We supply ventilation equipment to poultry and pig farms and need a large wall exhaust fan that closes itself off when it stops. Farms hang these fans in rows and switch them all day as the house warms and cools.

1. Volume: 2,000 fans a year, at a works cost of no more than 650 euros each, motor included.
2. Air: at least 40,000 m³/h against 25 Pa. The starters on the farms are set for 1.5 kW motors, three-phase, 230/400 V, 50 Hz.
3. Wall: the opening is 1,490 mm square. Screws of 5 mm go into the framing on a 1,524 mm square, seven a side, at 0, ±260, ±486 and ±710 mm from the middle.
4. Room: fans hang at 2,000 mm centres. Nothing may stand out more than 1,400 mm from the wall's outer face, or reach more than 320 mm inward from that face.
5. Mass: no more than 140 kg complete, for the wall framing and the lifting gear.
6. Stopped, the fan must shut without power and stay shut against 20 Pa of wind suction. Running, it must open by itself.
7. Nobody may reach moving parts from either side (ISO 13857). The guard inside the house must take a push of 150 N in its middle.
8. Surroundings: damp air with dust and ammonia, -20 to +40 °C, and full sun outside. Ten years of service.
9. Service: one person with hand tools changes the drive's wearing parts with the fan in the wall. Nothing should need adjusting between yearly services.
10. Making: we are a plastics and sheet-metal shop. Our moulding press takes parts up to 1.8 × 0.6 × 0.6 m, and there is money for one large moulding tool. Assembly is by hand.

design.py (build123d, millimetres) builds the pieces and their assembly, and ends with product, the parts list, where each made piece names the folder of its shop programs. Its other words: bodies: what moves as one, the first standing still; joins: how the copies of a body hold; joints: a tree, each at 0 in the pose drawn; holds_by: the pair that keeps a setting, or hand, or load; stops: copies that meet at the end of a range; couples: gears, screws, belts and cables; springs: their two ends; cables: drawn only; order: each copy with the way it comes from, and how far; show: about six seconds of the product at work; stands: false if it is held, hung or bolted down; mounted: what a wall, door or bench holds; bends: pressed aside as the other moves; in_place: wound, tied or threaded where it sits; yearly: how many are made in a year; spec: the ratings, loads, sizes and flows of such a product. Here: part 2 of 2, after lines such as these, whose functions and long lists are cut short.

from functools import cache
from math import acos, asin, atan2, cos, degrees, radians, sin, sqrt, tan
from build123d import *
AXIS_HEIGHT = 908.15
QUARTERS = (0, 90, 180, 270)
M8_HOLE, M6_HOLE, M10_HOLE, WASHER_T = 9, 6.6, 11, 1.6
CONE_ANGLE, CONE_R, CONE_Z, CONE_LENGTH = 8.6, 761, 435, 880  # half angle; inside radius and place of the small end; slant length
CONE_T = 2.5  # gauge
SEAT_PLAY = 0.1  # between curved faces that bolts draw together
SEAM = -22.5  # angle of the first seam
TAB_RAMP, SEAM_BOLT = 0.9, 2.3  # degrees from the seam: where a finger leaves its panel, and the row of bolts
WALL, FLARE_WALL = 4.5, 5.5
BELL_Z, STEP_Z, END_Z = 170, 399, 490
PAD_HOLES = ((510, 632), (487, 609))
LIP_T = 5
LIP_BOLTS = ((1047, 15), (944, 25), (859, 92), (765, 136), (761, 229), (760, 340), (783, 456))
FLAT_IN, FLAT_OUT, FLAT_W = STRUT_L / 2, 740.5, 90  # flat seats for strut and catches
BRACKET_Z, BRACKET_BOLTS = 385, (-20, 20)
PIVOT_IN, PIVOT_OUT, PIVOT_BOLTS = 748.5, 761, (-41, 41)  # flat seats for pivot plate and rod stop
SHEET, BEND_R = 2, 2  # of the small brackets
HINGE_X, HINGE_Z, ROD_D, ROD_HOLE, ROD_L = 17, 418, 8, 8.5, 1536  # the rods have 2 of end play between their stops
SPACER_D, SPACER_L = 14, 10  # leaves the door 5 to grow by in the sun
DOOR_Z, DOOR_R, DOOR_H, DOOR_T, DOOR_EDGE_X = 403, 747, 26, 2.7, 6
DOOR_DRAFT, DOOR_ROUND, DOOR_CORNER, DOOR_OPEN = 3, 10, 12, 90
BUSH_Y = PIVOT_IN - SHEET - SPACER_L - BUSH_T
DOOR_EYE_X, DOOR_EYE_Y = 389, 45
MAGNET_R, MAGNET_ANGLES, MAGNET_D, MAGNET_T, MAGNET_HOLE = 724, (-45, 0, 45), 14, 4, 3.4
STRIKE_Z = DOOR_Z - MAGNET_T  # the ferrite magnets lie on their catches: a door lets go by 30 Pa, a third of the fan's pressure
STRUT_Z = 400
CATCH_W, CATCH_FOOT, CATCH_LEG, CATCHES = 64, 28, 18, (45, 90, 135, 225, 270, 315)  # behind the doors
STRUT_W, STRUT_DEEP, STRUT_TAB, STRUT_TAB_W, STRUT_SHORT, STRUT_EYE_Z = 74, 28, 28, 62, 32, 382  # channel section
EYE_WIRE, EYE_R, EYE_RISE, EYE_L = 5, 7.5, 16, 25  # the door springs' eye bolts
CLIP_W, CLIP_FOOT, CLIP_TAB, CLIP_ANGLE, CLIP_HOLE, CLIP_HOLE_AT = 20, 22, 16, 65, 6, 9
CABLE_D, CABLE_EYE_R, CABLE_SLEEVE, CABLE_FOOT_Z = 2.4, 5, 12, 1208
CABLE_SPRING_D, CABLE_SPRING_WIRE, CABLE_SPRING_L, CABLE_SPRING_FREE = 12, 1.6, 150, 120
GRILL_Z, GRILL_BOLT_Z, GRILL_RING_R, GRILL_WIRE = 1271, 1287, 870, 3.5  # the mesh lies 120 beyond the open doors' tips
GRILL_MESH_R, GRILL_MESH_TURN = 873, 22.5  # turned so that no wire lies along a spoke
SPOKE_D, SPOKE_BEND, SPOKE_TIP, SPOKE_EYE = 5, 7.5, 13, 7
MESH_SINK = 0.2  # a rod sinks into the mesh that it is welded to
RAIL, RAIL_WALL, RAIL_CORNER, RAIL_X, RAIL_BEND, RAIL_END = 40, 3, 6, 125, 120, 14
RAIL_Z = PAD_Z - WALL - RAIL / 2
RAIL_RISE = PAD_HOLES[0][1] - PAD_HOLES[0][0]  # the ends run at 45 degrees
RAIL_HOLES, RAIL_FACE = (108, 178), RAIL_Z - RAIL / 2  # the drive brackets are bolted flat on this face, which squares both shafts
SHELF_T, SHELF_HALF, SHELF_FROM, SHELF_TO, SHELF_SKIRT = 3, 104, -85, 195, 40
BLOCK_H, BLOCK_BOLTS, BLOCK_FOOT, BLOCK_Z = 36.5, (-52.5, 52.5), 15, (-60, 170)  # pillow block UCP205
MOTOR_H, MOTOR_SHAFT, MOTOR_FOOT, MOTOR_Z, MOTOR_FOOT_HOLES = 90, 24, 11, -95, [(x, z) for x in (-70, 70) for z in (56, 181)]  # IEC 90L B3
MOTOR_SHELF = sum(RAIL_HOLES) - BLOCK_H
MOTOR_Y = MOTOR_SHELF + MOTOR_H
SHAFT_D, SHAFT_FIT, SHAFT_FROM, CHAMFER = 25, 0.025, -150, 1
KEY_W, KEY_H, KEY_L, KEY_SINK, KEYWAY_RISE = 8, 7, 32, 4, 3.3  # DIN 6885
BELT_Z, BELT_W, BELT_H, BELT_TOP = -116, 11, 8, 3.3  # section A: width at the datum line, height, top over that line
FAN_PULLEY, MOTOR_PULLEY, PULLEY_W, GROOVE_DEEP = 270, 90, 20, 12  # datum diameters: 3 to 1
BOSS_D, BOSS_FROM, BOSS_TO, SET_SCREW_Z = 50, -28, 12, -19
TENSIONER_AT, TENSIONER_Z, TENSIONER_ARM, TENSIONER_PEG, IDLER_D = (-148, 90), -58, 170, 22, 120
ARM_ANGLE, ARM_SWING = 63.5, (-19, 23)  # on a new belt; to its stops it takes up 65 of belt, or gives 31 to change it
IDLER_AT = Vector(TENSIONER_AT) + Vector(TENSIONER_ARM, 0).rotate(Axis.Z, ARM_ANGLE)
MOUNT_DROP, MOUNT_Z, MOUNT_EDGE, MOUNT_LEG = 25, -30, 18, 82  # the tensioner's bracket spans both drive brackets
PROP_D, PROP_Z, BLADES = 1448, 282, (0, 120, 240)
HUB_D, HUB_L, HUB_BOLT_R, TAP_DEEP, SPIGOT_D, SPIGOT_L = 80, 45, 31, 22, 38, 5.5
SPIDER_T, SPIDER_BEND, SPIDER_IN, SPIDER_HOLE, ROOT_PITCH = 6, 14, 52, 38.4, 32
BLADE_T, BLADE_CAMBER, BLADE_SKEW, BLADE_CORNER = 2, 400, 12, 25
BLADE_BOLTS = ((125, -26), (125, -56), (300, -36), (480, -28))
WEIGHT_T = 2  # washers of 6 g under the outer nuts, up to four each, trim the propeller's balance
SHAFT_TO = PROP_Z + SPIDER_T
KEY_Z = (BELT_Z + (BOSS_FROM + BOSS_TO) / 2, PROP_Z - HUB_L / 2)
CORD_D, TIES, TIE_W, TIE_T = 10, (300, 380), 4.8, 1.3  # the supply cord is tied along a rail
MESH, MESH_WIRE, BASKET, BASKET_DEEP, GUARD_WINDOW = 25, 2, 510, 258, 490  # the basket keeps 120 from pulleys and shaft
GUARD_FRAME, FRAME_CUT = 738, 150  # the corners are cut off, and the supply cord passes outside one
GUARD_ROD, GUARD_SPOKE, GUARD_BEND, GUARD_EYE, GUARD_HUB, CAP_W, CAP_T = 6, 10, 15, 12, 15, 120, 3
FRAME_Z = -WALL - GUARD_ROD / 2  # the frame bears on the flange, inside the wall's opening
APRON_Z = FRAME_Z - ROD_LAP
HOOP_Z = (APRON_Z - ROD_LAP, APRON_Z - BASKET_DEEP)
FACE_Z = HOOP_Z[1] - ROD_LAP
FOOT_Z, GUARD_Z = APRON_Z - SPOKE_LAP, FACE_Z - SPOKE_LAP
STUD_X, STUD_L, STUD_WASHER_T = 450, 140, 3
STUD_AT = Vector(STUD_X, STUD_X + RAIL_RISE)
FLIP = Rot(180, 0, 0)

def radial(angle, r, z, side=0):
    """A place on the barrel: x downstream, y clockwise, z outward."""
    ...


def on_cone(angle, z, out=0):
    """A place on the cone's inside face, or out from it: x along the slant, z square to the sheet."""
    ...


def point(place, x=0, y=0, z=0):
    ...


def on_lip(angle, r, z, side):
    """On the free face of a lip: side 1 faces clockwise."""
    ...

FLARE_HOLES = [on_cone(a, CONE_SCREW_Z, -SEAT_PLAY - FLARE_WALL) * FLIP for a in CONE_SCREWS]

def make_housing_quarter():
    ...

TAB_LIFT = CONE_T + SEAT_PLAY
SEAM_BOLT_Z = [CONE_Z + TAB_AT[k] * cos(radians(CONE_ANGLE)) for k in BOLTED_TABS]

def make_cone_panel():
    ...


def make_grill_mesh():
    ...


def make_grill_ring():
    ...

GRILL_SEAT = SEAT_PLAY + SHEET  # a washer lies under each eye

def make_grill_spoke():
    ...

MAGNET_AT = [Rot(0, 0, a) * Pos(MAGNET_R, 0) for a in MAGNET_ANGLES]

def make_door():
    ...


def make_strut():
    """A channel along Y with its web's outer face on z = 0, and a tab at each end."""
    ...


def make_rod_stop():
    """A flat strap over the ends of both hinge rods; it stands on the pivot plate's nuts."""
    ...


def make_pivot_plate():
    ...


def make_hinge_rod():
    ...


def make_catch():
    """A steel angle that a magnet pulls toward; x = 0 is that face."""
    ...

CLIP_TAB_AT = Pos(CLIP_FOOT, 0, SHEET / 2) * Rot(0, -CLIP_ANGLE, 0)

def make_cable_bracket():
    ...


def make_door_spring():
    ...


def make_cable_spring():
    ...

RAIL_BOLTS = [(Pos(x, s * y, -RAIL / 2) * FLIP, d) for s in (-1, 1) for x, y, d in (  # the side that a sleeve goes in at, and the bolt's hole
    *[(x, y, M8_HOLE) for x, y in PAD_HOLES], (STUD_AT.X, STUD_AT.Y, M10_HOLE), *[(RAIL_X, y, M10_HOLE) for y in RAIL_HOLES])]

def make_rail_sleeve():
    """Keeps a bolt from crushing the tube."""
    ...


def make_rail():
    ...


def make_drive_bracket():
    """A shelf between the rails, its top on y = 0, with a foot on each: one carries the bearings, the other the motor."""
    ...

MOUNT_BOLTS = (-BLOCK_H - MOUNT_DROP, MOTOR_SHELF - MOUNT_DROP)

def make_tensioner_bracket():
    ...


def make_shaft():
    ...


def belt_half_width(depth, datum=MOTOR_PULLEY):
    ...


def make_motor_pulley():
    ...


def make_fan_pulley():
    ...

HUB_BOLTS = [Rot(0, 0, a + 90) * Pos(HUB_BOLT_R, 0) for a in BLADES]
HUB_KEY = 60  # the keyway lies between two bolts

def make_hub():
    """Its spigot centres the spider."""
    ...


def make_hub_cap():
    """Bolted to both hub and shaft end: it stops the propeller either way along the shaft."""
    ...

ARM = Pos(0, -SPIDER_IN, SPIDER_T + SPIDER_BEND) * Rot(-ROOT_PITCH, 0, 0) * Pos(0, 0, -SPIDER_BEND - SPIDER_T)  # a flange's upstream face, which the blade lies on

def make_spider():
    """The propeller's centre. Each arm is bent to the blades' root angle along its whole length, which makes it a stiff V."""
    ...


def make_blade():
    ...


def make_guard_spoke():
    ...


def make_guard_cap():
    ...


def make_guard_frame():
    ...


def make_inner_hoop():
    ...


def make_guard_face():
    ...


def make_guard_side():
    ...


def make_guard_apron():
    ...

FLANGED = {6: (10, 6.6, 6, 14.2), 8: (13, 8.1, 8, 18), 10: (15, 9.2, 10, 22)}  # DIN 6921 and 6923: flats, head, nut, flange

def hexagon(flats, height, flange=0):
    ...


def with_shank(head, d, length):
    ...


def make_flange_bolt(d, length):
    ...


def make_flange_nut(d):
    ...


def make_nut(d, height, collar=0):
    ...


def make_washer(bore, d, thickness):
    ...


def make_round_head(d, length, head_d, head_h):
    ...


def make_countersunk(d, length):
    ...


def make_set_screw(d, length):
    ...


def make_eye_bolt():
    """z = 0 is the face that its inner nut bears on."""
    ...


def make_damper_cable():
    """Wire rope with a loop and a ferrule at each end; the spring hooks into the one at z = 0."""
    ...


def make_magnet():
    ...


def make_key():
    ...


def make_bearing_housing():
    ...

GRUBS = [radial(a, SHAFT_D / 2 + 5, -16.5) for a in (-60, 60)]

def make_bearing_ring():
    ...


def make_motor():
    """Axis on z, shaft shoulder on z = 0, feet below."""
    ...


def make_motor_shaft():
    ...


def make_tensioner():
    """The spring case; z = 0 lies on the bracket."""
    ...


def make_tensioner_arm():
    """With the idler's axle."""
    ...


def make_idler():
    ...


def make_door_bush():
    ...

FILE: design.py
def make_cable_tie():
    """Round the rail and the cord on its upstream face."""
    with BuildPart() as tie:
        with BuildSketch() as band:
            Polygon(*[(x * RAIL / 2, y * RAIL / 2) for x, y in ((-1, -1), (1, -1), (1, 1), (-1, 1))], (-RAIL / 2 - CORD_D - 1, 0), align=None)
            fillet(band.vertices(), RAIL_CORNER)
            bundle = band.face()
            offset(amount=TIE_T)
            add(bundle, mode=Mode.SUBTRACT)
        extrude(amount=TIE_W / 2, both=True)
        with Locations((RAIL / 2 + 3, 0)):
            Box(6, 7, 8)
    return tie.part

def belt_path():
    """The pitch line: round the fan pulley, the motor pulley and, with its back, the idler."""
    wheels = [(Vector(0, 0), FAN_PULLEY / 2), (Vector(0, MOTOR_Y), MOTOR_PULLEY / 2), (IDLER_AT, -IDLER_D / 2 - BELT_TOP)]
    runs = []
    for (a, ra), (b, rb) in zip(wheels, wheels[1:] + wheels[:1]):
        out = (b - a).normalized().rotate(Axis.Z, -degrees(acos((ra - rb) / (b - a).length)))
        runs.append((a + out * ra, b + out * rb))
    with BuildLine() as path:
        for (start, end), (after, _) in zip(runs, runs[1:] + runs[:1]):
            Line(start, end)
            TangentArc(end, after, tangent=end - start)
    return path.wire(), runs[0]


def make_belt():
    path, (start, end) = belt_path()
    with BuildPart() as belt:
        with BuildSketch(Plane(start, x_dir=start, z_dir=end - start)):
            Polygon(*[(BELT_TOP - depth, s * belt_half_width(depth)) for depth, s in ((0, -1), (0, 1), (BELT_H, 1), (BELT_H, -1))], align=None)
        sweep(path=path)
    return belt.part


# ---------------------------------------------------------------- places
FAN = Plane((0, 0, AXIS_HEIGHT), x_dir=(1, 0, 0), z_dir=(0, -1, 0)).location
TURNED = [Rot(0, 0, a) for a in QUARTERS]
DOORS = [Pos(0, 0, DOOR_Z) * turn for turn in TURNED[::2]]
MOTOR = Pos(0, MOTOR_Y, MOTOR_Z)
PROP = [Pos(0, 0, PROP_Z) * Rot(0, 0, a + HUB_KEY) for a in BLADES]
GUARD_TILT = degrees(atan2(STUD_AT.Y, STUD_AT.X))
GUARD_SPOKES = [Rot(0, 0, a) for a in (GUARD_TILT, 180 - GUARD_TILT, 180 + GUARD_TILT, -GUARD_TILT)]
GUARD_SIDES = [radial(a, BASKET, APRON_Z - MESH_WIRE - BASKET_DEEP / 2) for a in QUARTERS]
TENSIONER = Pos(*TENSIONER_AT, TENSIONER_Z)
BUSHES = [radial(a + end, BUSH_Y, HINGE_Z, s * HINGE_X) for a in QUARTERS[::2] for end, s in ((0, 1), (180, -1))]
TIED = [Plane((x, x + RAIL_RISE, RAIL_Z), x_dir=(0, 0, 1), z_dir=(1, 1, 0)).location for x in TIES]
RAILS = [Pos(0, 0, RAIL_Z) * turn for turn in TURNED[::2]]
SLEEVES = [rail * mouth for rail in RAILS for mouth, _ in RAIL_BOLTS]

# Bolted joints: the seat of the head, with z out of the work, and the thickness that is clamped
LIPS = [(on_lip(a + 45, r, z, -1) * FLIP * Pos(0, 0, 2 * LIP_T), 2 * LIP_T) for a in QUARTERS for r, z in LIP_BOLTS]
SEAMS = [(on_cone(a + SEAM - SEAM_BOLT, z, -SEAT_PLAY) * FLIP, SEAT_PLAY + TAB_LIFT + CONE_T) for a in QUARTERS for z in SEAM_BOLT_Z]
GRILL_ANGLES = (0, 45, 90, 135, 225, 270, 315, 180)
EYES = [(on_cone(a, GRILL_BOLT_Z, -GRILL_SEAT - SPOKE_D) * FLIP, GRILL_SEAT + SPOKE_D + CONE_T) for a in GRILL_ANGLES]
BARREL = [(radial(a, FLAT_IN - SHEET, BRACKET_Z, s) * FLIP, FLAT_OUT - FLAT_IN + SHEET) for a in (0, 180, *CATCHES) for s in BRACKET_BOLTS]
PIVOTS = [(radial(a, PIVOT_IN - SHEET, HINGE_Z, x) * FLIP, PIVOT_OUT - PIVOT_IN + SHEET) for a in (0, 180) for x in PIVOT_BOLTS]
STOP_R = PIVOT_OUT + FLANGED[8][2]
PADS = [(Pos(s * x, t * y, RAIL_FACE) * FLIP, RAIL + WALL) for s in (-1, 1) for t in (-1, 1) for x, y in PAD_HOLES]
SHELVES = [(Pos(s * RAIL_X, t * y, RAIL_FACE - SHELF_T) * FLIP, RAIL + SHELF_T) for s in (-1, 1) for t in (-1, 1) for y in RAIL_HOLES]
MOUNTS = [(radial(90, SHELF_HALF + SHELF_T, MOUNT_Z, y), 2 * SHELF_T) for y in MOUNT_BOLTS]
BLOCKS = [(radial(0, BLOCK_FOOT - BLOCK_H, z, x), BLOCK_FOOT + SHELF_T) for x in BLOCK_BOLTS for z in BLOCK_Z]
FEET = [(radial(0, MOTOR_SHELF - SHELF_T, MOTOR_Z + z, x) * FLIP, SHELF_T + MOTOR_FOOT) for x, z in MOTOR_FOOT_HOLES]
ROOTS = [(blade * ARM * Pos(x, y, -BLADE_T) * FLIP, BLADE_T + SPIDER_T + WEIGHT_T * ((x, y) == BLADE_BOLTS[-1])) for x, y in BLADE_BOLTS for blade in PROP]
WEIGHTS = [blade * ARM * Pos(*BLADE_BOLTS[-1], SPIDER_T) for blade in PROP]
HUB_CAP = PROP[0] * Pos(0, 0, SPIDER_T)
FLARE = [(turn * hole, FLARE_WALL + SEAT_PLAY + CONE_T) for turn in TURNED for hole in FLARE_HOLES]
CABLE_SEAT = FLARE.pop(1)  # the top one also holds a cable bracket
STUDS = [(Pos(s * STUD_AT.X, t * STUD_AT.Y, RAIL_Z + RAIL / 2), RAIL) for s in (-1, 1) for t in (-1, 1)]
GUARD_SEATS = [(Pos(s * STUD_AT.X, t * STUD_AT.Y, FOOT_Z - GUARD_SPOKE / 2) * FLIP, GUARD_SPOKE) for s in (-1, 1) for t in (-1, 1)]
MAGNETS = [(door * at * Pos(0, 0, -MAGNET_T) * FLIP, MAGNET_T + DOOR_T) for door in DOORS for at in MAGNET_AT]
HOOKS = [(Pos(s * DOOR_EYE_X, -DOOR_EYE_Y, DOOR_Z - WASHER_T) * FLIP, DOOR_T + 2 * WASHER_T) for s in (1, -1)]
HOOKS += [(radial(-90 * s, STRUT_W / 2, STRUT_EYE_Z, s * DOOR_EYE_Y), SHEET) for s in (1, -1)]


def heads(joints, lift=0):
    return [seat * Pos(0, 0, lift) for seat, _ in joints]


def nuts(joints, washer=0):
    return [seat * Pos(0, 0, -grip - washer) * FLIP for seat, grip in joints]


def between(a, b):
    return Plane(a, z_dir=b - a).location


CLIPS = [CABLE_SEAT[0] * Pos(0, 0, SEAT_PLAY), on_cone(180, CABLE_FOOT_Z, -SEAT_PLAY) * Rot(0, 180, 0)]
CABLE_FOOT = [(CLIPS[1] * Pos(0, 0, SHEET), SHEET + SEAT_PLAY + CONE_T)]  # takes the ninth grill bolt
CABLE_TOP = point(CLIPS[0] * CLIP_TAB_AT, CLIP_HOLE_AT + CLIP_HOLE / 2 + sqrt((CABLE_EYE_R - CABLE_D / 2) ** 2 - (SHEET / 2) ** 2))  # the middle of the upper loop
CABLE_BOTTOM = point(CLIPS[1] * CLIP_TAB_AT, CLIP_TAB + 0.3)
CABLE_KNOT = CABLE_BOTTOM + (CABLE_TOP - CABLE_BOTTOM).normalized() * CABLE_SPRING_L
EYE_AT = [point(seat, 0, 0, EYE_RISE) for seat, _ in HOOKS]
SPRING_ENDS = [(b + way, a - way) for a, b in zip(EYE_AT[:2], EYE_AT[2:]) for way in [(a - b).normalized() * (EYE_R + EYE_WIRE / 2 - 1)]]
DOOR_SPRING_L = (SPRING_ENDS[0][1] - SPRING_ENDS[0][0]).length
GRUB_SCREWS = [Pos(0, 0, z) * grub * Pos(0, 0, -SHAFT_FIT / 2) for z in BLOCK_Z for grub in GRUBS]

GRILL_MESH_Z = GRILL_Z - SPOKE_D / 2 - MESH_WIRE + MESH_SINK
GRILL_RING_Z = GRILL_MESH_Z - GRILL_WIRE / 2 - MESH_WIRE + MESH_SINK
CORD_OUT = Vector(1, 1) * (GUARD_FRAME - FRAME_CUT / 2)  # between the guard's frame and the bell
SUPPLY = [(point(MOTOR, 71, 108, 85), (1, 0, 0)), *[(point(tie, -(RAIL + CORD_D) / 2), (1, 1, 0)) for tie in TIED],
          (CORD_OUT + (0, 0, 3), (3, 3, -1)), (CORD_OUT + (45, 45, -60), (0, 0, -1))]
SCREW_TOP = KEY_H - KEY_SINK + 10  # a set screw's top, over the shaft


def put(piece, places):
    return [FAN * place * piece for place in places]


if __name__ == "__main__":
    bolt_8, nut_8, nut_10 = make_flange_bolt(8, 25), make_flange_nut(8), make_flange_nut(10)
    lock_nut_8 = make_nut(8, 6.8, 2.4)
    assembly = Compound(children=[
        *put(make_housing_quarter(), TURNED),  # Housing quarter
        *put(bolt_8, heads(LIPS)),  # Lip bolt
        *put(nut_8, nuts(LIPS)),  # Lip nut
        *put(make_cone_panel(), TURNED),  # Cone panel
        *put(bolt_8, heads(SEAMS)),  # Seam bolt
        *put(nut_8, nuts(SEAMS)),  # Seam nut
        *put(make_countersunk(6, 25), heads(FLARE)),  # Cone screw
        *put(make_flange_bolt(6, 25), [CLIPS[0] * Pos(0, 0, SHEET)]),  # Cable bolt

        *put(make_washer(6.4, 24, WASHER_T), nuts(FLARE + [CABLE_SEAT])),  # Cone washer
        *put(make_nut(6, 5.2, 1.8), nuts(FLARE + [CABLE_SEAT], WASHER_T)),  # Cone nut
        *put(make_grill_spoke(), TURNED),  # Grill spoke
        *put(make_grill_mesh(), [Pos(0, 0, GRILL_MESH_Z) * Rot(0, 0, GRILL_MESH_TURN)]),  # Grill mesh
        *put(make_grill_ring(), [Pos(0, 0, GRILL_RING_Z)]),  # Grill ring
        *put(bolt_8, heads(EYES + CABLE_FOOT)),  # Grill bolt
        *put(make_washer(8.4, 24, SHEET), heads(EYES, -SPOKE_D - SHEET)),  # Grill washer
        *put(nut_8, nuts(EYES + CABLE_FOOT)),  # Grill nut
        *put(make_cable_bracket(), CLIPS),  # Cable bracket
        *put(make_cable_spring(), [between(CABLE_BOTTOM, CABLE_KNOT)]),  # Cable spring
        *put(make_damper_cable(), [Plane(CABLE_KNOT, x_dir=(1, 0, 0), z_dir=CABLE_TOP - CABLE_KNOT).location]),  # Damper cable
        *put(make_strut(), [Pos(0, 0, STRUT_Z)]),  # Strut
        *put(make_catch(), [radial(a, FLAT_IN, STRIKE_Z) for a in CATCHES]),  # Catch
        *put(make_flange_bolt(8, 20), heads(BARREL)),  # Barrel bolt
        *put(nut_8, nuts(BARREL)),  # Barrel nut
        *put(make_pivot_plate(), [radial(a, PIVOT_IN, HINGE_Z) for a in (0, 180)]),  # Pivot plate
        *put(make_round_head(8, 35, 14, 4.4), heads(PIVOTS)),  # Pivot screw
        *put(nut_8, nuts(PIVOTS)),  # Pivot nut
        *put(make_rod_stop(), [radial(a, STOP_R + SHEET, HINGE_Z) for a in (0, 180)]),  # Rod stop
        *put(nut_8, nuts(PIVOTS, STOP_R + SHEET - PIVOT_OUT)),  # Stop nut
        *put(make_hinge_rod(), [radial(0, ROD_L / 2 - STOP_R, HINGE_Z, s * HINGE_X) for s in (1, -1)]),  # Hinge rod
        *put(make_washer(ROD_HOLE, SPACER_D, SPACER_L), [radial(0, SHEET - PIVOT_IN, HINGE_Z, s * HINGE_X) for s in (1, -1)]),  # Door spacer
        *put(make_door(), DOORS),  # Door
        *put(make_door_bush(), BUSHES),  # Door bush
        *put(make_magnet(), heads(MAGNETS)),  # Magnet
        *put(make_countersunk(3, 12), heads(MAGNETS)),  # Magnet screw
        *put(make_nut(3, 2.4, 1.6), nuts(MAGNETS)),  # Magnet nut
        *put(make_eye_bolt(), heads(HOOKS)),  # Eye bolt
        *put(make_nut(6, 5.2), heads(HOOKS)),  # Eye nut
        *put(make_nut(6, 5.2, 1.8), nuts(HOOKS)),  # Eye lock nut
        *put(make_washer(6.4, 18, WASHER_T), heads(HOOKS[:2], -WASHER_T) + nuts(HOOKS[:2], -WASHER_T)),  # Eye washer
        *put(make_door_spring(), [between(*ends) for ends in SPRING_ENDS]),  # Door spring
        *put(make_rail(), RAILS),  # Rail
        *put(make_rail_sleeve(), SLEEVES),  # Rail sleeve
        *put(make_flange_bolt(8, 60), heads(PADS)),  # Rail bolt
        *put(make_washer(8.4, 16, WASHER_T), nuts(PADS)),  # Rail washer
        *put(lock_nut_8, nuts(PADS, WASHER_T)),  # Rail nut
        *put(make_drive_bracket(), [Pos(0, -BLOCK_H), Pos(0, MOTOR_SHELF)]),  # Drive bracket
        *put(make_flange_bolt(10, 60), heads(SHELVES)),  # Bracket bolt
        *put(nut_10, nuts(SHELVES)),  # Bracket nut
        *put(make_bearing_housing(), [Pos(0, 0, z) for z in BLOCK_Z]),  # Pillow block
        *put(make_bearing_ring(), [Pos(0, 0, z) for z in BLOCK_Z]),  # Bearing ring
        *put(make_set_screw(6, 5), GRUB_SCREWS),  # Grub screw
        *put(make_flange_bolt(10, 30), heads(BLOCKS)),  # Bearing bolt
        *put(nut_10, nuts(BLOCKS)),  # Bearing nut
        *put(make_shaft(), [Pos()]),  # Shaft
        *put(make_key(), [radial(0, SHAFT_D / 2 - KEY_SINK, z) for z in KEY_Z]),  # Key
        *put(make_fan_pulley(), [Pos(0, 0, BELT_Z)]),  # Fan pulley
        *put(make_hub(), [Pos(0, 0, PROP_Z)]),  # Hub
        *put(make_spider(), PROP[:1]),  # Spider
        *put(make_hub_cap(), [HUB_CAP]),  # Hub cap
        *put(make_flange_bolt(8, 30), [HUB_CAP * at * Pos(0, 0, SPIDER_T) for at in HUB_BOLTS]),  # Hub bolt
        *put(bolt_8, [HUB_CAP * Pos(0, 0, SPIDER_T)]),  # Shaft bolt
        *put(make_blade(), PROP),  # Blade
        *put(bolt_8, heads(ROOTS)),  # Blade bolt
        *put(make_washer(8.4, 24, WEIGHT_T), WEIGHTS),  # Balance weight
        *put(nut_8, nuts(ROOTS)),  # Blade nut
        *put(make_motor(), [MOTOR]),  # Motor
        *put(make_motor_shaft(), [MOTOR]),  # Motor shaft
        *put(bolt_8, heads(FEET)),  # Motor bolt
        *put(nut_8, nuts(FEET)),  # Motor nut
        *put(make_motor_pulley(), [Pos(0, MOTOR_Y, BELT_Z)]),  # Motor pulley
        *put(make_set_screw(8, 10), [radial(0, y + d / 2 + SCREW_TOP, z) for y, d, z in ((0, SHAFT_D, BELT_Z + SET_SCREW_Z), (0, SHAFT_D, KEY_Z[1]), (MOTOR_Y, MOTOR_SHAFT, BELT_Z + SET_SCREW_Z))]),  # Set screw
        *put(make_tensioner_bracket(), [Pos()]),  # Tensioner bracket
        *put(make_flange_bolt(10, 20), heads(MOUNTS)),  # Mount bolt
        *put(nut_10, nuts(MOUNTS)),  # Mount nut
        *put(make_tensioner(), [TENSIONER]),  # Tensioner
        *put(make_tensioner_arm(), [TENSIONER * Rot(0, 0, ARM_ANGLE)]),  # Tensioner arm
        *put(make_idler(), [Pos(IDLER_AT + (0, 0, BELT_Z))]),  # Idler
        *put(make_flange_bolt(10, 20), [TENSIONER * Pos(0, 0, SHELF_T)]),  # Tensioner bolt
        *put(make_belt(), [Pos(0, 0, BELT_Z)]),  # Belt
        *put(make_cable_tie(), TIED),  # Cable tie
        *put(make_guard_spoke(), GUARD_SPOKES),  # Guard spoke
        *put(make_guard_cap(), [Pos(0, 0, GUARD_Z - GUARD_SPOKE / 2)]),  # Guard cap
        *put(make_inner_hoop(), [Pos(0, 0, z) for z in HOOP_Z]),  # Inner hoop
        *put(make_guard_frame(), [Pos(0, 0, FRAME_Z)]),  # Guard frame
        *put(make_guard_face(), [Pos(0, 0, FACE_Z)]),  # Guard face
        *put(make_guard_side(), GUARD_SIDES),  # Guard side
        *put(make_guard_apron(), [Pos(0, 0, APRON_Z)]),  # Guard apron
        *put(with_shank(hexagon(16, 6.4), 10, STUD_L), heads(STUDS)),  # Guard bolt
        *put(nut_10, nuts(STUDS) + heads(GUARD_SEATS, STUD_WASHER_T)),  # Guard nut
        *put(make_washer(M10_HOLE, 34, STUD_WASHER_T), nuts(GUARD_SEATS) + heads(GUARD_SEATS)),  # Guard washer
        *put(make_nut(10, 8.4, 3.1), nuts(GUARD_SEATS, STUD_WASHER_T)),  # Guard lock nut
    ])


# ---------------------------------------------------------------- product
def at(*xyz):
    return [round(v, 3) for v in point(FAN, *Vector(*xyz))]


def way(*xyz):
    x, y, z = Vector(*xyz).normalized()
    return [round(x, 5), round(-z, 5), round(y, 5)]


def copies(name, count, first=1):
    return [f"{name}-{k}" for k in range(first, first + count)]


def step(names, direction, travel):
    return {"put": names, "from": way(direction), "travel": travel}


def fit(name, places, travel=30, first=1):
    """Steps that bring copies in along their own z; those that come the same way share a step."""
    steps = {}
    for copy, place in zip(copies(name, len(places), first), places):
        steps.setdefault(tuple(way(place.z_axis.direction)), []).append(copy)
    return [{"put": names, "from": list(direction), "travel": travel} for direction, names in steps.items()]


def bolt(name, joints, travel=30, first=1):
    return fit(f"{name} bolt", heads(joints), travel, first) + fit(f"{name} nut", nuts(joints), 22, first)


def made(name, material, finish, **more):
    return {name: {"folder": name.lower().replace(" ", "_"), "material": material, "finish": finish, **more}}


def bought(what, names, material, finish, grams, **more):
    return {name: {"bought": what, "material": material, "finish": finish, "grams": grams, **more} for name in names}


def standard(finish, parts):
    return {name: {"bought": what, "finish": finish} for name, what in parts.items()}


def thread(male, d, start, end):
    return [{"male": male, "d": d, "pitch": {6: 1, 8: 1.25, 10: 1.5}[d], "from": list(start), "to": list(end)}]


def flange_bolts(d, length, grams, *names, kind="hex"):
    return bought(f"{kind} flange bolt M{d} x {length}, class 8.8, zinc plated, DIN 6921", names, "steel, class 8.8", "zinc steel", grams, threads=thread(True, d, (0, 0, -2), (0, 0, -length)))


def flange_nuts(d, grams, *names):
    return bought(f"serrated flange nut M{d}, class 8, zinc plated, DIN 6923", names, "steel, class 8", "zinc steel", grams, threads=thread(False, d, (0, 0, 0), (0, 0, d)))


DOWNSTREAM, UPSTREAM, ABOVE, BELOW = (0, 0, 1), (0, 0, -1), (0, 1, 0), (0, -1, 0)
GALVANISED, STEEL, STRONG, STAINLESS = "galvanised steel DX51D", "mild steel S235", "structural steel S355", "stainless steel 304"
MOTOR_NAME, BLOCK_NAME = "enclosed three-phase motor 1.5 kW 230/400 V 1420 rpm IP55 with thermal protector, on feet, frame 90L", "ball bearing pillow block, bore 25, P205 foot"
TENSIONER_NAME, MESH_NAME = "automatic belt tensioner, spring arm 170, 16 N m, flat idler 120", "welded steel mesh 25 x 25 x 2, cut to size:"
HOOPS, SIDES = copies("Inner hoop", 2), copies("Guard side", 4)
DOOR_SETS = [[f"Door-{k + 1}", *[c for name in ("Magnet", "Magnet screw", "Magnet nut") for c in copies(name, 3, 3 * k + 1)], f"Eye bolt-{k + 1}", f"Eye nut-{k + 1}", f"Eye lock nut-{k + 1}",
              f"Eye washer-{k + 1}", f"Eye washer-{k + 3}", *copies("Door bush", 2, 2 * k + 1)] for k in (0, 1)]
DOOR_NAMES = ("right door", "left door")


def hook_steps(k):
    out = HOOKS[k][0].z_axis.direction
    washers = [step([f"Eye washer-{k + 1}"], out, 10), step([f"Eye washer-{k + 3}"], -out, 30)] if k < len(DOORS) else []
    return [{"group": f"eye {k}", "steps": [{"put": [f"Eye bolt-{k + 1}"]}, step([f"Eye nut-{k + 1}"], -out, 30)]},
            *washers, step([f"@eye {k}"], out, 30), step([f"Eye lock nut-{k + 1}"], -out, 20)]


product = {
    "name": "Belt-driven fiberglass exhaust fan, 57 in, with damper and cone",
    "yearly": 2000,
    "pieces": {
        **made("Housing quarter", "bakelite", "#d9d9d2 plastic"),
        **made("Cone panel", "PP", "black plastic"),
        **made("Door", "ASA", "#d9d9d2 plastic"),
        **made("Grill spoke", STEEL, "zinc steel"), **made("Grill ring", STEEL, "zinc steel"),
        **{k: v for name in ("Strut", "Pivot plate", "Rod stop", "Catch", "Cable bracket", "Drive bracket", "Tensioner bracket", "Blade") for k, v in made(name, GALVANISED, "zinc steel").items()},
        **made("Hinge rod", STAINLESS, "stainless steel"), **made("Door spring", STAINLESS, "stainless steel"), **made("Cable spring", STAINLESS, "stainless steel"),
        **made("Rail", STEEL, "zinc steel"), **made("Rail sleeve", STRONG, "zinc steel"), **made("Spider", STRONG, "zinc steel"), **made("Hub cap", STRONG, "zinc steel"),
        **made("Shaft", "steel C45", "zinc steel", threads=thread(False, 8, (0, 0, SHAFT_TO), (0, 0, SHAFT_TO - TAP_DEEP))),
        **made("Hub", "free-cutting steel 11SMnPb30", "zinc steel", threads=[t for b in HUB_BOLTS for p in [Rot(0, 0, HUB_KEY) * b] for t in thread(False, 8, point(p), point(p, z=-TAP_DEEP))]
               + thread(False, 8, (0, HUB_D / 2, -HUB_L / 2), (0, SHAFT_D / 2 + KEYWAY_RISE, -HUB_L / 2))),
        **made("Fan pulley", "cast iron", "dark grey paint", threads=thread(False, 8, (0, BOSS_D / 2, SET_SCREW_Z), (0, SHAFT_D / 2 + KEYWAY_RISE, SET_SCREW_Z))),
        **made("Motor pulley", "cast iron", "dark grey paint", threads=thread(False, 8, (0, BOSS_D / 2, SET_SCREW_Z), (0, MOTOR_SHAFT / 2 + KEYWAY_RISE, SET_SCREW_Z))),
        **{k: v for name in ("Guard spoke", "Guard cap", "Inner hoop", "Guard frame") for k, v in made(name, STRONG, "zinc steel").items()},
        **{k: v for name, size, grams in (("Guard face", "1016 x 1016", 2040), ("Guard side", "1016 x 258", 530), ("Guard apron", "1478 x 1478 with a window", 2330), ("Grill mesh", "round, 1746 across", 4720))
           for k, v in bought(f"{MESH_NAME} {size}", [name], STEEL, "zinc steel", grams).items()},  # bought bare, and galvanised with the welded guard or grill
        **bought(MOTOR_NAME, ["Motor"], "aluminium", "grey paint", 14100), **bought(MOTOR_NAME, ["Motor shaft"], "steel C45", "steel", 900),
        **bought(BLOCK_NAME, ["Pillow block"], "cast iron", "green paint", 715), **bought(BLOCK_NAME, ["Bearing ring"], "bearing steel 100Cr6", "bright steel", 100, threads=[t for g in GRUBS for t in thread(False, 6, point(g, z=-1), point(g, z=-5))]),
        **bought(TENSIONER_NAME, ["Tensioner"], "aluminium", "aluminium", 500, threads=thread(False, 10, (0, 0, 0), (0, 0, -22))),
        **bought(TENSIONER_NAME, ["Tensioner arm"], "aluminium", "aluminium", 300), **bought(TENSIONER_NAME, ["Idler"], "PA6-GF30", "black plastic", 260),

        **bought("cogged V-belt AX50, 13 x 8, inside length 1270", ["Belt"], "rubber", "black rubber", 138, flexible=True),
        **bought("flanged plain bush 8 x 10 x 10, flange 15, plastic", ["Door bush"], "filled pa6 with solid lubricant", "dark grey plastic", 0.55),
        **bought("cable tie 4.8 x 250, nylon, 220 N", ["Cable tie"], "PA6", "black plastic", 1.5, flexible=True),
        **bought("parallel key DIN6885 A 8 x 7 x 32, steel C45", ["Key"], "steel C45", "bright steel", 13),
        **bought("countersunk ring magnet 14 x 3.4 x 4, hard ferrite, 4 N on steel", ["Magnet"], "ferrite magnet", "dark grey", 2.7),
        **bought("round spacer M8 x 10, bore 8.5, outside 14, nylon", ["Door spacer"], "PA6", "white plastic", 1.1),
        **bought("stainless wire rope 2.4, 7 x 7, with two ferrules", ["Damper cable"], STAINLESS, "stainless steel", 45, flexible=True),  # the upper loop is threaded, then swaged
        **bought("eye bolt M6 x 25, eye 10, zinc plated", ["Eye bolt"], "mild steel", "zinc steel", 12, threads=thread(True, 6, (0, 0, EYE_RISE - EYE_R - 2), (0, 0, EYE_RISE - EYE_R - 2 - EYE_L))),
        **bought("penny washer M6, 24 x 1.6, zinc steel", ["Cone washer"], "mild steel", "zinc steel", 5),
        **bought("large or penny washer ISO7093 M8, 24 x 2, zinc steel", ["Grill washer", "Balance weight"], "mild steel", "zinc steel", 6),
        **bought("extra large washer ISO7094 M10, 34 x 3, zinc steel", ["Guard washer"], "mild steel", "zinc steel", 19),
        **bought(f"hex bolt M10 x {STUD_L}, threaded to the head, class 8.8, zinc plated, ISO 4017", ["Guard bolt"], "steel, class 8.8", "zinc steel", 82, threads=thread(True, 10, (0, 0, -2), (0, 0, -STUD_L))),
        **bought("hex lock nut M10 with nylon insert, class 8, zinc plated, ISO 7040", ["Guard lock nut"], "steel, class 8", "zinc steel", 11, threads=thread(False, 10, (0, 0, 0), (0, 0, 8.4))),
        **bought("large or penny washer ISO7093 M6, 18 x 1.6, zinc steel", ["Eye washer"], "mild steel", "zinc steel", 3),
        **flange_bolts(6, 25, 9, "Cable bolt"), **flange_bolts(8, 25, 19, "Lip bolt", "Seam bolt", "Grill bolt", "Motor bolt", "Blade bolt"),
        **flange_bolts(8, 20, 17, "Barrel bolt"), **flange_bolts(8, 60, 31, "Rail bolt"),
        **flange_bolts(10, 60, 50, "Bracket bolt"), **flange_bolts(10, 30, 33, "Bearing bolt"), **flange_bolts(10, 20, 27, "Mount bolt"),
        **flange_bolts(8, 30, 21, "Hub bolt", kind="serrated hex"), **flange_bolts(8, 25, 19, "Shaft bolt", kind="serrated hex"), **flange_bolts(10, 20, 27, "Tensioner bolt", kind="serrated hex"),
        **flange_nuts(8, 8, "Lip nut", "Seam nut", "Grill nut", "Barrel nut", "Pivot nut", "Stop nut", "Blade nut", "Motor nut"), **flange_nuts(10, 13, "Bracket nut", "Bearing nut", "Mount nut", "Guard nut"),
        **standard("stainless steel", {"Cone screw": "ISO10642 M6x25", "Cone nut": "ISO7040 M6", "Magnet screw": "ISO10642 M3x12", "Magnet nut": "ISO10511 M3"}),

        **standard("zinc steel", {"Pivot screw": "ISO7380 M8x35", "Eye nut": "ISO4032 M6", "Eye lock nut": "ISO7040 M6", "Rail washer": "ISO7089 M8", "Rail nut": "ISO7040 M8"}),
        "Set screw": {"bought": "ISO4026 M8x10"}, "Grub screw": {"bought": "ISO4026 M6x5"},  # cup points set with thread locker; the grub screws come in the bearings
    },
    "bodies": {
        "frame": [],
        "motor": ["Motor shaft-1", "Motor pulley-1", "Set screw-3"],
        "propeller": ["Shaft-1", "Fan pulley-1", "Hub-1", "Spider-1", "Hub cap-1", "Shaft bolt-1", *copies("Key", 2), *copies("Set screw", 2), *copies("Bearing ring", 2), *copies("Grub screw", 4),
                      *copies("Hub bolt", 3), *copies("Blade", 3), *copies("Blade bolt", len(ROOTS)), *copies("Blade nut", len(ROOTS)), *copies("Balance weight", 3)],
        "tensioner": ["Tensioner arm-1"],
        "idler": ["Idler-1"],
        **dict(zip(DOOR_NAMES, DOOR_SETS)),
    },
    "joins": [
        *[[rod, "Grill mesh-1", "weld"] for rod in (*copies("Grill spoke", 4), "Grill ring-1")],  # resistance welds at the crossings
        *[[spoke, part, "weld"] for spoke, side in zip(copies("Guard spoke", 4), (0, 0, 2, 2)) for part in ("Guard cap-1", "Guard face-1", SIDES[side], "Guard apron-1")],  # tack welds
        *[[hoop, panel, "weld"] for hoop, end in zip(HOOPS, ("Guard apron-1", "Guard face-1")) for panel in (end, *SIDES)], ["Guard frame-1", "Guard apron-1", "weld"],
        *[[bush, door[0], "press"] for door in DOOR_SETS for bush in door[-2:]], *[[tie, "Rail-1", "tie"] for tie in copies("Cable tie", 2)],
        ["Damper cable-1", "Cable bracket-1", "linked"],
    ],
    "joints": [
        {"name": "motor", "type": "hinge", "on": "frame", "moves": "motor", "at": at(0, MOTOR_Y, 0), "axis": way(DOWNSTREAM)},
        {"name": "propeller", "type": "hinge", "on": "frame", "moves": "propeller", "at": at(0, 0, 0), "axis": way(DOWNSTREAM)},
        {"name": "tensioner", "type": "hinge", "on": "frame", "moves": "tensioner", "at": at(*TENSIONER_AT, BELT_Z), "axis": way(DOWNSTREAM), "range": list(ARM_SWING), "holds_by": "load"},  # spring and stops lie in its case; the belt holds it
        {"name": "idler", "type": "hinge", "on": "tensioner", "moves": "idler", "at": at(IDLER_AT + (0, 0, BELT_Z)), "axis": way(DOWNSTREAM)},
        *[{"name": name, "type": "hinge", "on": "frame", "moves": name, "at": at(s * HINGE_X, 0, HINGE_Z), "axis": way(0, -s, 0), "range": [0, DOOR_OPEN], "holds_by": "load"}
          for name, s in zip(DOOR_NAMES, (1, -1))],
    ],
    "stops": [{"joint": name, "at": angle, "between": [f"Door-{k + 1}", stop]} for k, name in enumerate(DOOR_NAMES)
              for angle, stop in ((0, f"Housing quarter-{4 - 2 * k}"), (DOOR_OPEN, "Damper cable-1"))],  # a door's rim bows 0.4 on to the step, and it meets the yielding cable half a degree past 90
    "bends": [["Belt-1", "Idler-1"]],
    "couples": [{"follows": "propeller", "drive": "motor", "between": ["Fan pulley-1", "Motor pulley-1"], "belt": "Belt-1"},
                {"follows": "idler", "drive": "motor", "between": ["Idler-1", "Motor pulley-1"], "belt": "Belt-1", "crossed": True}],
    "springs": [{"copy": f"Door spring-{k + 1}", "from": ["frame", at(a)], "to": [DOOR_NAMES[k], at(b)]} for k, (a, b) in enumerate(SPRING_ENDS)]
    + [{"copy": "Cable spring-1", "from": ["frame", at(CABLE_BOTTOM)], "to": ["frame", at(CABLE_KNOT)]}],
    "cables": [{"d": CORD_D, "finish": "black rubber", "through": [["frame", at(p), way(d)] for p, d in SUPPLY]}],  # three phases, earth and the protector's pair, to the building's contactor and overload relay
    "order": [
        {"put": ["Housing quarter-3"]},
        *[step([f"Housing quarter-{k + 1}"], radial(QUARTERS[k], 0, 0).z_axis.direction, 300) for k in (1, 3, 0)],
        *bolt("Lip", LIPS),
        *hook_steps(2)[:1], *hook_steps(3)[:1],
        {"group": "strut", "steps": [{"put": ["Strut-1"]}, *hook_steps(2)[1:], *hook_steps(3)[1:]]},
        step(["@strut"], DOWNSTREAM, 130), *bolt("Barrel", BARREL[:4]),
        *fit("Pivot plate", [radial(a, 0, 0) * FLIP for a in (0, 180)]), *fit("Pivot screw", heads(PIVOTS), 40), *fit("Pivot nut", nuts(PIVOTS), 25),
        step(["Rod stop-2"], BELOW, 20), *fit("Stop nut", nuts(PIVOTS[2:]), 20, 3), step(copies("Door spacer", 2), ABOVE, 10),
        *[s for k in (0, 1) for s in (
            hook_steps(k)[0],
            {"group": DOOR_NAMES[k], "steps": [{"put": DOOR_SETS[k][:1]}, *fit("Door bush", BUSHES[2 * k:2 * k + 2], 15, 2 * k + 1), step(DOOR_SETS[k][1:4], UPSTREAM, 10),
                                               step(DOOR_SETS[k][4:7], UPSTREAM, 15), step(DOOR_SETS[k][7:10], DOWNSTREAM, 30), *hook_steps(k)[1:]]},
            step([f"@{DOOR_NAMES[k]}"], DOWNSTREAM, 130))],
        step(copies("Hinge rod", 2), ABOVE, ROD_L), step(["Rod stop-1"], ABOVE, 20), *fit("Stop nut", nuts(PIVOTS[:2]), 20),
        *fit("Catch", [radial(a, 0, 0) * FLIP for a in CATCHES]), *bolt("Barrel", BARREL[4:], first=5),  # each is pushed against its magnet, then tightened
        step(copies("Door spring", 2), BELOW, 30),  # stretched and hooked into the eyes
        {"group": "shaft", "steps": [
            {"put": ["Shaft-1"]}, step(["Pillow block-1", "Bearing ring-1"], UPSTREAM, 120), step(["Pillow block-2", "Bearing ring-2"], DOWNSTREAM, 150),
            *fit("Grub screw", GRUB_SCREWS, 10), step(copies("Key", 2), ABOVE, 10)]},
        {"group": "propeller", "steps": [  # from blades matched to 10 g; then balanced on a mandrel to ISO 21940 G6.3 (2.4 kg mm) by the weights
            {"put": ["Hub-1"]}, step(["Spider-1"], DOWNSTREAM, 20), step(["Hub cap-1"], DOWNSTREAM, 20), step(copies("Hub bolt", 3), DOWNSTREAM, 35),
            *fit("Blade", [blade * ARM * FLIP for blade in PROP], 15), *fit("Blade bolt", heads(ROOTS)), *fit("Balance weight", WEIGHTS, 22), *fit("Blade nut", nuts(ROOTS), 22)]},
        *[{"group": f"rail {k}", "steps": [{"put": [f"Rail-{k + 1}"]}, step(copies("Rail sleeve", len(RAIL_BOLTS), k * len(RAIL_BOLTS) + 1), UPSTREAM, 45)]} for k in (0, 1)],
        {"group": "drive", "steps": [
            {"put": ["Drive bracket-1"]}, step(["@rail 0"], DOWNSTREAM, 160), step(["@rail 1"], DOWNSTREAM, 160), step(["Drive bracket-2"], UPSTREAM, 160), *bolt("Bracket", SHELVES, 65),
            step(copies("Guard bolt", 4), DOWNSTREAM, 150), step(copies("Guard nut", 4), UPSTREAM, 110), step(copies("Guard lock nut", 4), UPSTREAM, 50), step(copies("Guard washer", 4), UPSTREAM, 45),
            step(["Tensioner bracket-1"], (-1, 0, 0), 50), *bolt("Mount", MOUNTS), step(["@shaft"], UPSTREAM, 450), *bolt("Bearing", BLOCKS, 35),
            step(["Motor-1", "Motor shaft-1"], UPSTREAM, 320), *bolt("Motor", FEET),
            step(["Fan pulley-1", "Motor pulley-1"], UPSTREAM, 60), step(["Set screw-1", "Set screw-3"], ABOVE, 25),
            step(["Tensioner-1", "Tensioner arm-1", "Idler-1"], UPSTREAM, 100), step(["Tensioner bolt-1"], DOWNSTREAM, 25), {"put": ["Belt-1"], "in_place": "wound"},  # laid on with the arm swung back
            step(["@propeller"], DOWNSTREAM, 120), step(["Shaft bolt-1"], DOWNSTREAM, 30), step(["Set screw-2"], ABOVE, 30)]},
        step(["@drive"], UPSTREAM, 380), *fit("Rail bolt", heads(PADS), 65), *fit("Rail washer", nuts(PADS), 20), *fit("Rail nut", nuts(PADS), 20),
        *fit("Cone panel", [radial(a + SEAM + 45, 0, 0) * Rot(0, 90 - CONE_ANGLE - 6, 0) for a in QUARTERS], 100), *bolt("Seam", SEAMS),  # slid under the lips' last bolts, and bowed by hand so that the fingers go in edgewise
        *fit("Cone screw", heads(FLARE)), *fit("Cable bracket", CLIPS), *bolt("Grill", CABLE_FOOT, first=9), *fit("Cable bolt", CLIPS[:1], 120),
        *fit("Cone washer", nuts(FLARE + [CABLE_SEAT]), 22), *fit("Cone nut", nuts(FLARE + [CABLE_SEAT]), 22),
        {"group": "grill", "steps": [{"put": ["Grill mesh-1"]}, step(copies("Grill spoke", 4), DOWNSTREAM, 30), step(["Grill ring-1"], UPSTREAM, 30)]},
        *fit("Grill washer", heads(EYES), 10), {"put": ["Damper cable-1"], "in_place": "threaded"}, step(["Cable spring-1"], (1, 0, 0), 30), step(["@grill"], DOWNSTREAM, 60), *bolt("Grill", EYES),
        {"put": copies("Cable tie", 2), "in_place": "tied"},
        {"group": "guard", "steps": [
            {"put": ["Guard apron-1"]}, step(["Guard frame-1"], DOWNSTREAM, 30), step(HOOPS[:1], UPSTREAM, 30), *fit("Guard side", GUARD_SIDES), step(HOOPS[1:], UPSTREAM, 30), step(["Guard face-1"], UPSTREAM, 30),
            *[step([spoke], point(place, 1, 0, -1), 300) for spoke, place in zip(copies("Guard spoke", 4), GUARD_SPOKES)], step(["Guard cap-1"], UPSTREAM, 20)]},
        step(["@guard"], UPSTREAM, 250), step(copies("Guard washer", 4, 5), UPSTREAM, 30), step(copies("Guard nut", 4, 5), UPSTREAM, 30),
    ],
    "show": [{"move": {"motor": 360}, "seconds": 1, "steady": True},
             {"move": {"motor": 1440, **{name: DOOR_OPEN for name in DOOR_NAMES}}, "seconds": 1.5, "steady": True},
             {"move": {"motor": 3600}, "seconds": 2, "steady": True},
             {"move": {"motor": 4320, **{name: 0 for name in DOOR_NAMES}}, "seconds": 1.5}],
    "stands": False,
    "mounted": copies("Housing quarter", 4),
    "spec": {"volts": 400, "watts": 1500, "size": [1816, 1595, 1816], "grams": 126000,
             "loads": [{"joint": "propeller", "newton_metres": 30}, {"on": "Guard cap-1", "newtons": 150, "way": way(DOWNSTREAM), "at": at(0, 0, GUARD_Z - GUARD_SPOKE / 2 - CAP_T)}],
             "flows": [{"of": "air", "bar": 0.0009, "in": at(-450, 0, RAIL_Z), "out": at(-450, 0, END_Z - 30), "open": {name: DOOR_OPEN for name in DOOR_NAMES}}]},
}
